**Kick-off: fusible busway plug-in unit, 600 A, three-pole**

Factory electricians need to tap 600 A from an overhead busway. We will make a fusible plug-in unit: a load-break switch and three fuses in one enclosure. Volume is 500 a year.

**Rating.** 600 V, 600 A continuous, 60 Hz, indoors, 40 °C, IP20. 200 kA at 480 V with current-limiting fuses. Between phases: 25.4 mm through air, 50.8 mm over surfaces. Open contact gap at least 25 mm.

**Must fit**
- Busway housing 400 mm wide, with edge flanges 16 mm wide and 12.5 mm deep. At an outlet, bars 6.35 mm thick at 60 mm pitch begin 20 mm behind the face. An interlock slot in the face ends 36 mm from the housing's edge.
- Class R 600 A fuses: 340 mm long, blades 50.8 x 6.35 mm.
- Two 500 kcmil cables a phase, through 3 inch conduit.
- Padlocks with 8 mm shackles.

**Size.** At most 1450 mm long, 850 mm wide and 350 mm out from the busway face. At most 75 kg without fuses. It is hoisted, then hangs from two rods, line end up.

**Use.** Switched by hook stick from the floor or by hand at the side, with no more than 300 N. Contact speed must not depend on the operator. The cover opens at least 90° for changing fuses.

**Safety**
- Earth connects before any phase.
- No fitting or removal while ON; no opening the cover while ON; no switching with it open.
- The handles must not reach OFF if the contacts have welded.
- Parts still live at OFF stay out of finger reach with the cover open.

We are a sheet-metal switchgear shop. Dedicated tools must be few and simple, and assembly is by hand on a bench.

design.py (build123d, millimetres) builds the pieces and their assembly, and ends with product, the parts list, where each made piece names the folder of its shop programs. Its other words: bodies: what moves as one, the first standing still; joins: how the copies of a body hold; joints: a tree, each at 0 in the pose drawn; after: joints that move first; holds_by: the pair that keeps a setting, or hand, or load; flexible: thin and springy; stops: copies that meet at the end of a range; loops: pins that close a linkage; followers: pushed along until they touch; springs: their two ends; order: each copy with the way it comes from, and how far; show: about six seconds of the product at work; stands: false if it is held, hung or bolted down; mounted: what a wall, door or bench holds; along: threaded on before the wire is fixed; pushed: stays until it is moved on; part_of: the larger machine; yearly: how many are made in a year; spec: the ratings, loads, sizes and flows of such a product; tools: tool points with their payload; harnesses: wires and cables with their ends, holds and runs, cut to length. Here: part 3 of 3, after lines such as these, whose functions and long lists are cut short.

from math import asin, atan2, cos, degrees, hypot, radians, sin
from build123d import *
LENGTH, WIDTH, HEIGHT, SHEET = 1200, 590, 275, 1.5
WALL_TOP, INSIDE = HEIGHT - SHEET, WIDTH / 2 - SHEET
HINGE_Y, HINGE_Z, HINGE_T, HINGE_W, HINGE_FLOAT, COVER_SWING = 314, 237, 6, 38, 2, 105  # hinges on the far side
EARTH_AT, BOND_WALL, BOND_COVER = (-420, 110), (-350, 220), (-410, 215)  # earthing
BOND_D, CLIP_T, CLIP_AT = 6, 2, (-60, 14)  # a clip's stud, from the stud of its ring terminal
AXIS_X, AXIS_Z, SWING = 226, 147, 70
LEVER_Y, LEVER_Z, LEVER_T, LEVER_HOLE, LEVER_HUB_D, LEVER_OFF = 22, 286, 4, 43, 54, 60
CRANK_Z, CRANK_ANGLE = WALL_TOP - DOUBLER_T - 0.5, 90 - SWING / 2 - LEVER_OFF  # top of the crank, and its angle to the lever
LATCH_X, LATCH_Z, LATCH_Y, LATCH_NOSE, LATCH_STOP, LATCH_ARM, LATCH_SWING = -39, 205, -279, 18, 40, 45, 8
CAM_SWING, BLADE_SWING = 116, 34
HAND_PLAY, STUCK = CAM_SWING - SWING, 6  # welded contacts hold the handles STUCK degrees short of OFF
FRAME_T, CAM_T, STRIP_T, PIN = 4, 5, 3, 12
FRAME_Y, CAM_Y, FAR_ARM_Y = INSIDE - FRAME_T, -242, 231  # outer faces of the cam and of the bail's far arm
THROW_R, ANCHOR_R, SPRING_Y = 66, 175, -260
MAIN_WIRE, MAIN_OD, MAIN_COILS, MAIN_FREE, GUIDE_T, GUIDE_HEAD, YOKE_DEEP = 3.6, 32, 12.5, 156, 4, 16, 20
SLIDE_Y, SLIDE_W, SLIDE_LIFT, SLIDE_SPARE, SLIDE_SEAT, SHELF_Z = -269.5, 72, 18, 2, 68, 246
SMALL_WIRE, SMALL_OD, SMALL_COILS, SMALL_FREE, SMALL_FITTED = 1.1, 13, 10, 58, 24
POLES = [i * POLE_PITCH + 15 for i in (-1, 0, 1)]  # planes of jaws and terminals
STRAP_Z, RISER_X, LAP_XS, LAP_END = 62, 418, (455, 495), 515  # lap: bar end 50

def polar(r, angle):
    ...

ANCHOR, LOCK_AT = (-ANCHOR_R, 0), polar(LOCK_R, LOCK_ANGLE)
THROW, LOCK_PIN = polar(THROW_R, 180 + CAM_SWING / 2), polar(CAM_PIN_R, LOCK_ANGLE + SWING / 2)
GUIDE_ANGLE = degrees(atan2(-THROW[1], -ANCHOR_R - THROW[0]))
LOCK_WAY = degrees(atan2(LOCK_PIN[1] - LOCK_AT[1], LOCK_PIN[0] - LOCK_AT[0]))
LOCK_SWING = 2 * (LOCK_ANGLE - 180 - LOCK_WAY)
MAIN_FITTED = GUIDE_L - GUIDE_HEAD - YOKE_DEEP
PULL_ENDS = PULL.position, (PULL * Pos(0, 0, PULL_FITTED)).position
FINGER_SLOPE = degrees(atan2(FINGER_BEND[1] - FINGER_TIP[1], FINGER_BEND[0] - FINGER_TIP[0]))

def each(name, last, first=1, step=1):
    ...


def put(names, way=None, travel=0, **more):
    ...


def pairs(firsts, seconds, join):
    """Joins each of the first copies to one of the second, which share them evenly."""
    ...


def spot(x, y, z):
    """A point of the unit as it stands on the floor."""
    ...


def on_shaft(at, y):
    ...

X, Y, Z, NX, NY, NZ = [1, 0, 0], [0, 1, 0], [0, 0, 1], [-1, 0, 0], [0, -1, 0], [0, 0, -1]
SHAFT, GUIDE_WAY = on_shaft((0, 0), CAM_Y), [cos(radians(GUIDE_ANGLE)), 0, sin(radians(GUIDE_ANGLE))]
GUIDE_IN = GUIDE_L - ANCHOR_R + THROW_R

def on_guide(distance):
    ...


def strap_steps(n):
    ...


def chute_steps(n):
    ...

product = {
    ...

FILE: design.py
    "joins": [  # stitch welds on the box, plug welds behind posts, pins and stiffener, stud and projection welds
        *pairs(["Front wall-1", "Rear wall-1", *each("Locating flange", 2), *each("Saddle brace", 2), *each("Hinge bracket", 2), "Lifting eye-1", *each("Seat pad", 4)], ["Back-1"], "weld"),
        *pairs(each("Hook boss", 4), each("Locating flange", 2), "weld"),
        *pairs(each("Seat pad", 4), each("Locating flange", 2), "weld"),
        *pairs(["Weld stud-5", "Weld stud-7"], ["Rear wall-1"], "weld"),
        *pairs([*each("Hinge leaf", 2), "Cover stiffener-1", "Weld stud-6", "Weld stud-8"], ["Cover-1"], "weld"),
        *pairs(each("Heel pin", 2), each("Hinge leaf", 2), "weld"),
        *pairs(each("Weld stud", 4), ["Filler plate-1", "Cover stiffener-1"], "weld"),
        *pairs(each("Weld nut", 12), ["Mechanism plate-1", "Side plate-1"], "weld"),
        *pairs(["Anchor post-1", "Pivot post-1", "Stop pin-1", *each("Latch post", 2)], ["Mechanism plate-1"], "weld"),
        *pairs(["Spring pin-1", "Cam bush-1"], ["Cam-1"], "weld"),
        *pairs(["Bail-1", *each("Cam pin", 2)], ["Drive arm-1"], "weld"),
        *pairs(each("Clinch nut", 8), ["Front wall-1", "Cable box-1"], "press"),
        *pairs(each("Rejection pin", 3), each("Load terminal", 3), "press"),
        *pairs(each("Lug pin", 3), each("Load terminal", 3), "press"),
        ["Pivot post-2", "Side plate-1", "weld"], ["Crank pin-1", "Lever crank-1", "weld"], ["Spring peg-1", "Lever crank-1", "press"],
        ["Hole plug-1", "Front wall-1", "snap"], ["Earth point-1", "Earth finger-1", "press"],
    ],
    "joints": [  # pivots and contacts are greased
        # The slide locks the handle while the cover is open, and the catch locks the cover unless it is at OFF; each range is that of the unlocked joint
        {"name": "handle", "type": "hinge", "on": "box", "moves": "handle", "at": SHAFT, "axis": Y, "range": [0, SWING], "after": {"throw": 0}},
        {"name": "throw", "type": "hinge", "on": "handle", "moves": "cam", "at": SHAFT, "axis": Y, "range": [0, HAND_PLAY], "after": {"handle": SWING}},
        {"name": "blades", "type": "hinge", "on": "box", "moves": "blades", "at": on_shaft((0, 0), POLES[1]), "axis": Y, "range": [0, BLADE_SWING], "holds_by": ["Blade-1", "Hinge terminal-1"]},
        {"name": "yoke", "type": "hinge", "on": "box", "moves": "yoke", "at": on_shaft(ANCHOR, SPRING_Y), "axis": Y, "range": [2 * (GUIDE_ANGLE - 180), 0]},
        {"name": "guide", "type": "slide", "on": "yoke", "moves": "guide", "at": on_shaft(ANCHOR, SPRING_Y), "axis": GUIDE_WAY, "range": [0, GUIDE_IN]},
        {"name": "busway lock", "type": "hinge", "on": "box", "moves": "lock", "at": on_shaft(LOCK_AT, CAM_T / 2 - FAR_ARM_Y), "axis": NY, "range": [0, LOCK_SWING]},
        {"name": "slide", "type": "slide", "on": "box", "moves": "slide", "at": on_shaft((0, 0), SLIDE_Y), "axis": Z, "range": [-SLIDE_SPARE, SLIDE_LIFT]},
        {"name": "latch", "type": "hinge", "on": "box", "moves": "latch", "at": spot(LATCH_X, LATCH_Y, LATCH_Z), "axis": Y, "range": [0, LATCH_SWING]},
        {"name": "cover", "type": "hinge", "on": "box", "moves": "cover", "at": spot(0, HINGE_Y, HINGE_Z), "axis": NX, "range": [0, COVER_SWING], "after": {"latch": LATCH_SWING}, "holds_by": "hand"},
        {"name": "lever", "type": "hinge", "on": "cover", "moves": "lever", "at": spot(AXIS_X, LEVER_Y, HEIGHT), "axis": Z, "range": [0, SWING]},
    ],
    "stops": [  # at both ends the cam presses the crossbar and the handle against their stops
        *[{"joint": "handle", "at": at, "between": ["Drive arm-1", post]} for at, post in ((0, "Stop pin-1"), (SWING, "Pivot post-1"))],
        *[{"joint": "throw", "at": at, "between": ["Cam-1", "Cam pin-1"]} for at in (0, HAND_PLAY)],
        *[{"joint": "lever", "at": at, "between": ["Lever crank-1", "Cover doubler-1"]} for at in (0, SWING)],
        *[{"joint": "blades", "at": at, "between": ["Crossbar-1", "Side plate-1"]} for at in (0, BLADE_SWING)],
        *[{"joint": "latch", "at": at, "between": ["Cover latch-1", "Latch post-2"]} for at in (0, LATCH_SWING)],
        *[{"joint": "slide", "at": at, "between": ["Interlock slide-1", "Drive hub-1"]} for at in (-SLIDE_SPARE, SLIDE_LIFT)],
        {"joint": "cover", "at": 0, "between": ["Cover-1", "Front wall-1"]},
        {"joint": "cover", "at": COVER_SWING, "between": ["Heel pin-1", "Hinge bracket-1"]},
    ],
    "loops": [
        {"between": ["guide", "cam"], "at": on_shaft(THROW, SPRING_Y), "axis": Y},
        {"between": ["lock", "handle"], "type": "slot", "at": on_shaft(LOCK_PIN, CAM_T / 2 - FAR_ARM_Y), "axis": Y, "along": [cos(radians(LOCK_WAY)), 0, sin(radians(LOCK_WAY))]},
    ],
    "followers": [  # the lever also drives the bail
        {"joint": "blades", "between": ["Crossbar-1", "Cam-1"], "pushed": True},
        {"joint": "lever", "between": ["Crank pin-1", "Bail-1"], "pushed": True},
        {"joint": "slide", "between": ["Interlock slide-1", "Cover stiffener-1"], "toward": 1},
    ],
    "springs": [
        {"copy": "Main spring-1", "from": ["guide", on_guide(GUIDE_HEAD)], "to": ["yoke", on_guide(GUIDE_HEAD + MAIN_FITTED)]},
        {"copy": "Return spring-1", "from": ["box", spot(AXIS_X, SLIDE_Y, SLIDE_SEAT)], "to": ["slide", spot(AXIS_X, SLIDE_Y, SLIDE_SEAT + SMALL_FITTED)]},
        {"copy": "Return spring-2", "from": ["latch", spot(LATCH_X - LATCH_ARM, LATCH_Y, SHELF_Z - SMALL_FITTED)], "to": ["box", spot(LATCH_X - LATCH_ARM, LATCH_Y, SHELF_Z)]},
        {"copy": "Lever spring-1", "from": ["lever", spot(*PULL_ENDS[0])], "to": ["cover", spot(*PULL_ENDS[1])]},
    ],
    "order": [
        {"group": "front wall", "steps": [put("Front wall-1"), put(each("Clinch nut", 4), Y, 20)]},
        *[{"group": f"flange {n}", "steps": [put(f"Locating flange-{n}"), put(each("Hook boss", 2 * n, 2 * n - 1), NZ, 80)]} for n in (1, 2)],
        put("Back-1"), put("@front wall", NY, 20), put("Rear wall-1", Y, 20), put("@flange 1", NZ, 50), put("@flange 2", NZ, 50), put(each("Seat pad", 4), NZ, 80),
        put(each("Saddle brace", 2), NZ, 80), put(each("Hinge bracket", 2), Y, 80), put("Lifting eye-1", X, 20), put(["Weld stud-5", "Weld stud-7"], NY, 30), put("Edge guard-1", NY, 20),
        put(each("Seat rail", 2), NZ, 50), put(each("Rail screw", 6), Z, 250),
        {"group": "earth finger", "steps": [put("Earth finger-1"), put("Earth point-1", [0, *polar(1, FINGER_SLOPE - 90)], 20)]},
        put("@earth finger", NZ, 80), put(each("Finger rivet", 2), Z, 250),
        *[put(each("Duct hook", n + 1, n), path=[[k * 28, 0, 0], [0, 0, -60]]) for n, k in ((1, 1), (3, -1))],
        put([*each("Hook bolt", 4), *each("Bonding screw", 4)], NZ, 80), put("Hole plug-1", NY, 20),
        put("Lug-4", NY, 30), put("Terminal bolt-4", NY, 40), put("Terminal nut-4", Y, 30), put(each("Lug screw", 8, 7), NY, 30),
        put("Stab base-1", Z, 300), put(each("Brace screw", 8), Z, 250), *[step for n in (1, 2, 3) for step in strap_steps(n)], put(each("Strap screw", 6), Z, 230),
        {"group": "mechanism plate", "steps": [put("Mechanism plate-1"), put(["Anchor post-1", "Pivot post-1", "Stop pin-1", *each("Latch post", 2), *each("Weld nut", 6)], Y, 20)]},
        {"group": "bail", "steps": [put("Drive arm-1"), put("Cam pin-1", NY, 20), put(["Cam pin-2", "Bail-1"], Y, 30)]},
        {"group": "cam", "steps": [put("Cam-1"), put(["Spring pin-1", "Cam bush-1"], NY, 20)]},
        {"group": "filler", "steps": [put("Filler plate-1"), put(each("Weld stud", 2), Y, 20)]},
        # A tool holds the main spring compressed until the yoke is on its post
        {"group": "toggle", "steps": [put("Spring guide-1"), put("Main spring-1", GUIDE_WAY, 130), put("Spring yoke-1", GUIDE_WAY, 50)]},
        {"group": "chassis", "steps": [
            put("Side plate-1"), put(["Pivot post-2", *each("Weld nut", 12, 7)], NY, 20), put("Base liner-1", NY, 80),
            {"group": "load row", "steps": [put("Base-1"), put(each("Load terminal", 3), Z, 20), put(each("Rejection pin", 3), NY, 15), put(each("Lug pin", 3), Z, 15),
                                            put(each("Base bolt", 18, 13), Z, 130), put(each("Base nut", 6), NZ, 30)]},
            {"group": "hinge row", "steps": [put("Base-2"), put(each("Hinge terminal", 3), Z, 20), put(each("Base bolt", 24, 19), Z, 130), put(each("Base nut", 12, 7), NZ, 30)]},
            {"group": "jaw row", "steps": [put("Base-3"), put(each("Jaw", 3), Z, 20), put(each("Base bolt", 30, 25), Z, 130), put(each("Base nut", 18, 13), NZ, 30)]},
            put("@load row", Z, 200), put("@hinge row", Z, 200), put("@jaw row", X, 130), put(each("Base bolt", 6), Z, 200), put(each("Base nut", 24, 19), NZ, 20),
            put("Shield apron-1", Z, 190), put(each("Blade", 6), path=[[-35, 0, 0], [0, 0, 140]]), put(each("Blade spacer", 3), Z, 110),
            put(each("Blade sleeve", 6), NY, 25), put(each("Disc spring", 6), NY, 10), put(each("Blade bolt", 6), NY, 40),
            put(each("Disc spring", 12, 7), Y, 25), put(each("Blade nut", 6), Y, 25),
            *[step for n in (1, 2, 3) for step in chute_steps(n)], put(each("Chute bolt", 6), path=[[0, -58, 0], [0, 0, 140]]), put(each("Chute nut", 6), path=[[0, 15, 0], [0, 0, 140]]),
            put(each("Lug", 3), Z, 150), put(each("Terminal bolt", 3), Z, 150), put(each("Terminal nut", 3), NZ, 60), put(each("Lug screw", 6), Z, 120),
            put(each("Barrier", 4), path=[[-17, 0, 0], [0, 0, 250]]),
            put("@bail", path=[[0, -11, 0], [0, 0, 230]]), put("E-clip-4", NZ, 20), put("@cam", NY, 30),
            put("@toggle", NY, 30), put("E-clip-2", Z, 30), put("@mechanism plate", NY, 80), put(each("Base bolt", 12, 7), Z, 40), put(each("Base nut", 30, 25), NZ, 20), put("E-clip-1", NZ, 30),
            put("Busway lever-1", path=[[0, 10, 0], [-20, 0, -20], [0, 0, -90]]), put("E-clip-3", NZ, 30),
            put("@filler", NY, 30), put(each("Stud nut", 2), path=[[0, 13, 0], [-60, 0, 0]]), put("Return spring-1", Y, 15), put("Interlock slide-1", Z, 230), put(each("Handle nut", 2), Z, 130), put("Crossbar-1", Y, 600),
            put("Drive hub-1", NY, 70), put("Side handle-1", NY, 20), put(each("Handle bolt", 2), NY, 100),
            {"group": "latch", "steps": [put("Cover latch-1"), put("Return spring-2", Z, 20)]}, put("@latch", Y, 25), put(each("E-clip", 6, 5), NZ, 20),
        ]},
        put("@chassis", Z, 290), put(each("Wall screw", 6), NY, 20), put(each("Wall screw", 12, 7), Y, 20),
        put(each("Terminal bolt", 10, 5), Z, 200), *[put(each("Terminal nut", 10, 5 + n, 2), path=[[0, 0, -25], [LAP_END + 30 - x, 0, 0], [0, 0, 230]]) for n, x in enumerate(LAP_XS)],
        put("Line shield-1", Z, 50), put(each("Shield washer", 2), Z, 50), put(each("Shield screw", 2), Z, 50), put(each("Fuse", 3), Z, 140),
        put(each("Fuse clamp", 6), path=[[0, -8, 0], [0, 0, 160]]), put(each("Clamp bolt", 6), path=[[0, 27, 0], [0, 0, 140]]),
        {"group": "cable box", "steps": [put("Cable box-1"), put(each("Clinch nut", 8, 5), Y, 80)]},
        put("@cable box", NY, 20), put(each("Box screw", 4), NY, 90), put("Box plate-1", NY, 20), put(each("Box screw", 8, 5), NY, 20),
        {"group": "crank", "steps": [put("Lever crank-1"), put("Crank pin-1", NZ, 20), put("Spring peg-1", [*polar(1, LEVER_OFF + CRANK_ANGLE), 0], 20)]},
        {"group": "cover", "steps": [
            put("Cover-1"), put([*each("Hinge leaf", 2), "Cover stiffener-1"], NZ, 50), put("Heel pin-1", NX, 20), put("Heel pin-2", X, 20), put([f"Weld stud-{n}" for n in (3, 4, 6, 8)], NZ, 30),
            put("Cover doubler-1", NZ, 80), put(each("Doubler rivet", 4), Z, 20),
            put("Cover catch-1", NZ, 30), put("Cable clip-2", NZ, 30), put([f"Stud nut-{n}" for n in (3, 4, 6, 8)], NZ, 60),
            put("Lever hub-1", Z, 80), put("@crank", NZ, 20), put("Cover lever-1", Z, 60), put(each("Lever bolt", 2), Z, 90), put("Lever spring-1", Y, 30), put("Stay screw-1", X, 30)]},
        put("Cable clip-1", NY, 30), put(["Stud nut-5", "Stud nut-7"], NY, 30), put("@cover", Z, 80), put("Hinge screw-1", NX, 30), put("Hinge screw-2", X, 30),
        put("Hinge nut-1", X, 20), put("Hinge nut-2", NX, 20),
    ],
    "harnesses": [{
        "name": "Cover bond", "after": "@chassis",
        "ends": {"wall": {"on": "Weld stud-5", "by": "ring M6", "at": spot(BOND_WALL[0], INSIDE - 1, BOND_WALL[1]), "out": NX, "row": NY},
                 "cover": {"on": "Weld stud-6", "by": "ring M6", "at": spot(*BOND_COVER, WALL_TOP - 1), "out": NX, "row": NZ, "after": "@cover"}},
        "holds": {"c1": {"by": "Cable clip-1", "at": spot(BOND_WALL[0] + CLIP_AT[0], INSIDE - BOND_D / 2 - CLIP_T, BOND_WALL[1]), "along": NX},
                  "c2": {"by": "Cable clip-2", "at": spot(BOND_COVER[0] + CLIP_AT[0], BOND_COVER[1], WALL_TOP - BOND_D / 2 - CLIP_T), "along": X, "after": "@cover"}},
        "runs": [["wall", 52, "c1", 230, "c2", 52, "cover"]],
        "wires": [["PE", "wall.1", "cover.1", "10 mm2 green-yellow"]],
    }],
    "spec": {  # 200 kA is the rating at 480 V, with current-limiting fuses
        "volts": 600, "amps": 600, "hz": 60, "ka": 200, "watts_lost": 330, "cooling": "AN", "ip": "IP20", "grams": 89000, "size": [1281, None, None],
        "mates": [["Long strap-1", "bar end 50"], ["Lug-1", "lug M12"], ["Lug-4", "lug M12"], ["Load terminal-1", "class R fuse clip 600 A"],
                  ["Stab finger-1", "busway bar 6.35"], ["Duct hook-1", "busway flange"], ["Seat rail-1", "busway housing"]],
        "swap": {"pull": Z, "grip": "Lifting eye-1", "release": "Duct hook-1", "live": False, "tools": True},
        "work": [{"drive": "handle", "by": "arm", "out": "guide", "travel": GUIDE_IN}, {"drive": "throw", "by": "spring", "out": "blades", "travel": BLADE_SWING}],
        "loads": [{"joint": "handle", "newtons": 300}, {"joint": "lever", "newtons": 300}],
    },
    "show": [
        *[{"move": {"handle": hand, "throw": throw}, "seconds": seconds} for hand, throw, seconds in (
            (CAM_SWING / 2 + 4, 0, 1), (CAM_SWING / 2 + 4, HAND_PLAY, 0.2), (SWING, HAND_PLAY, 0.3),
            (SWING - CAM_SWING / 2 - 4, HAND_PLAY, 1), (SWING - CAM_SWING / 2 - 4, 0, 0.2), (0, 0, 0.3))],
        {"move": {"latch": LATCH_SWING}, "seconds": 0.4}, {"move": {"cover": COVER_SWING}, "seconds": 2}, {"move": {"latch": 0}, "seconds": 0.6},
    ],
    "stands": False,
    "mounted": [*each("Duct hook", 4), *each("Seat pad", 4)],  # the duct's flanges are clamped between them
    "part_of": "busway",
}
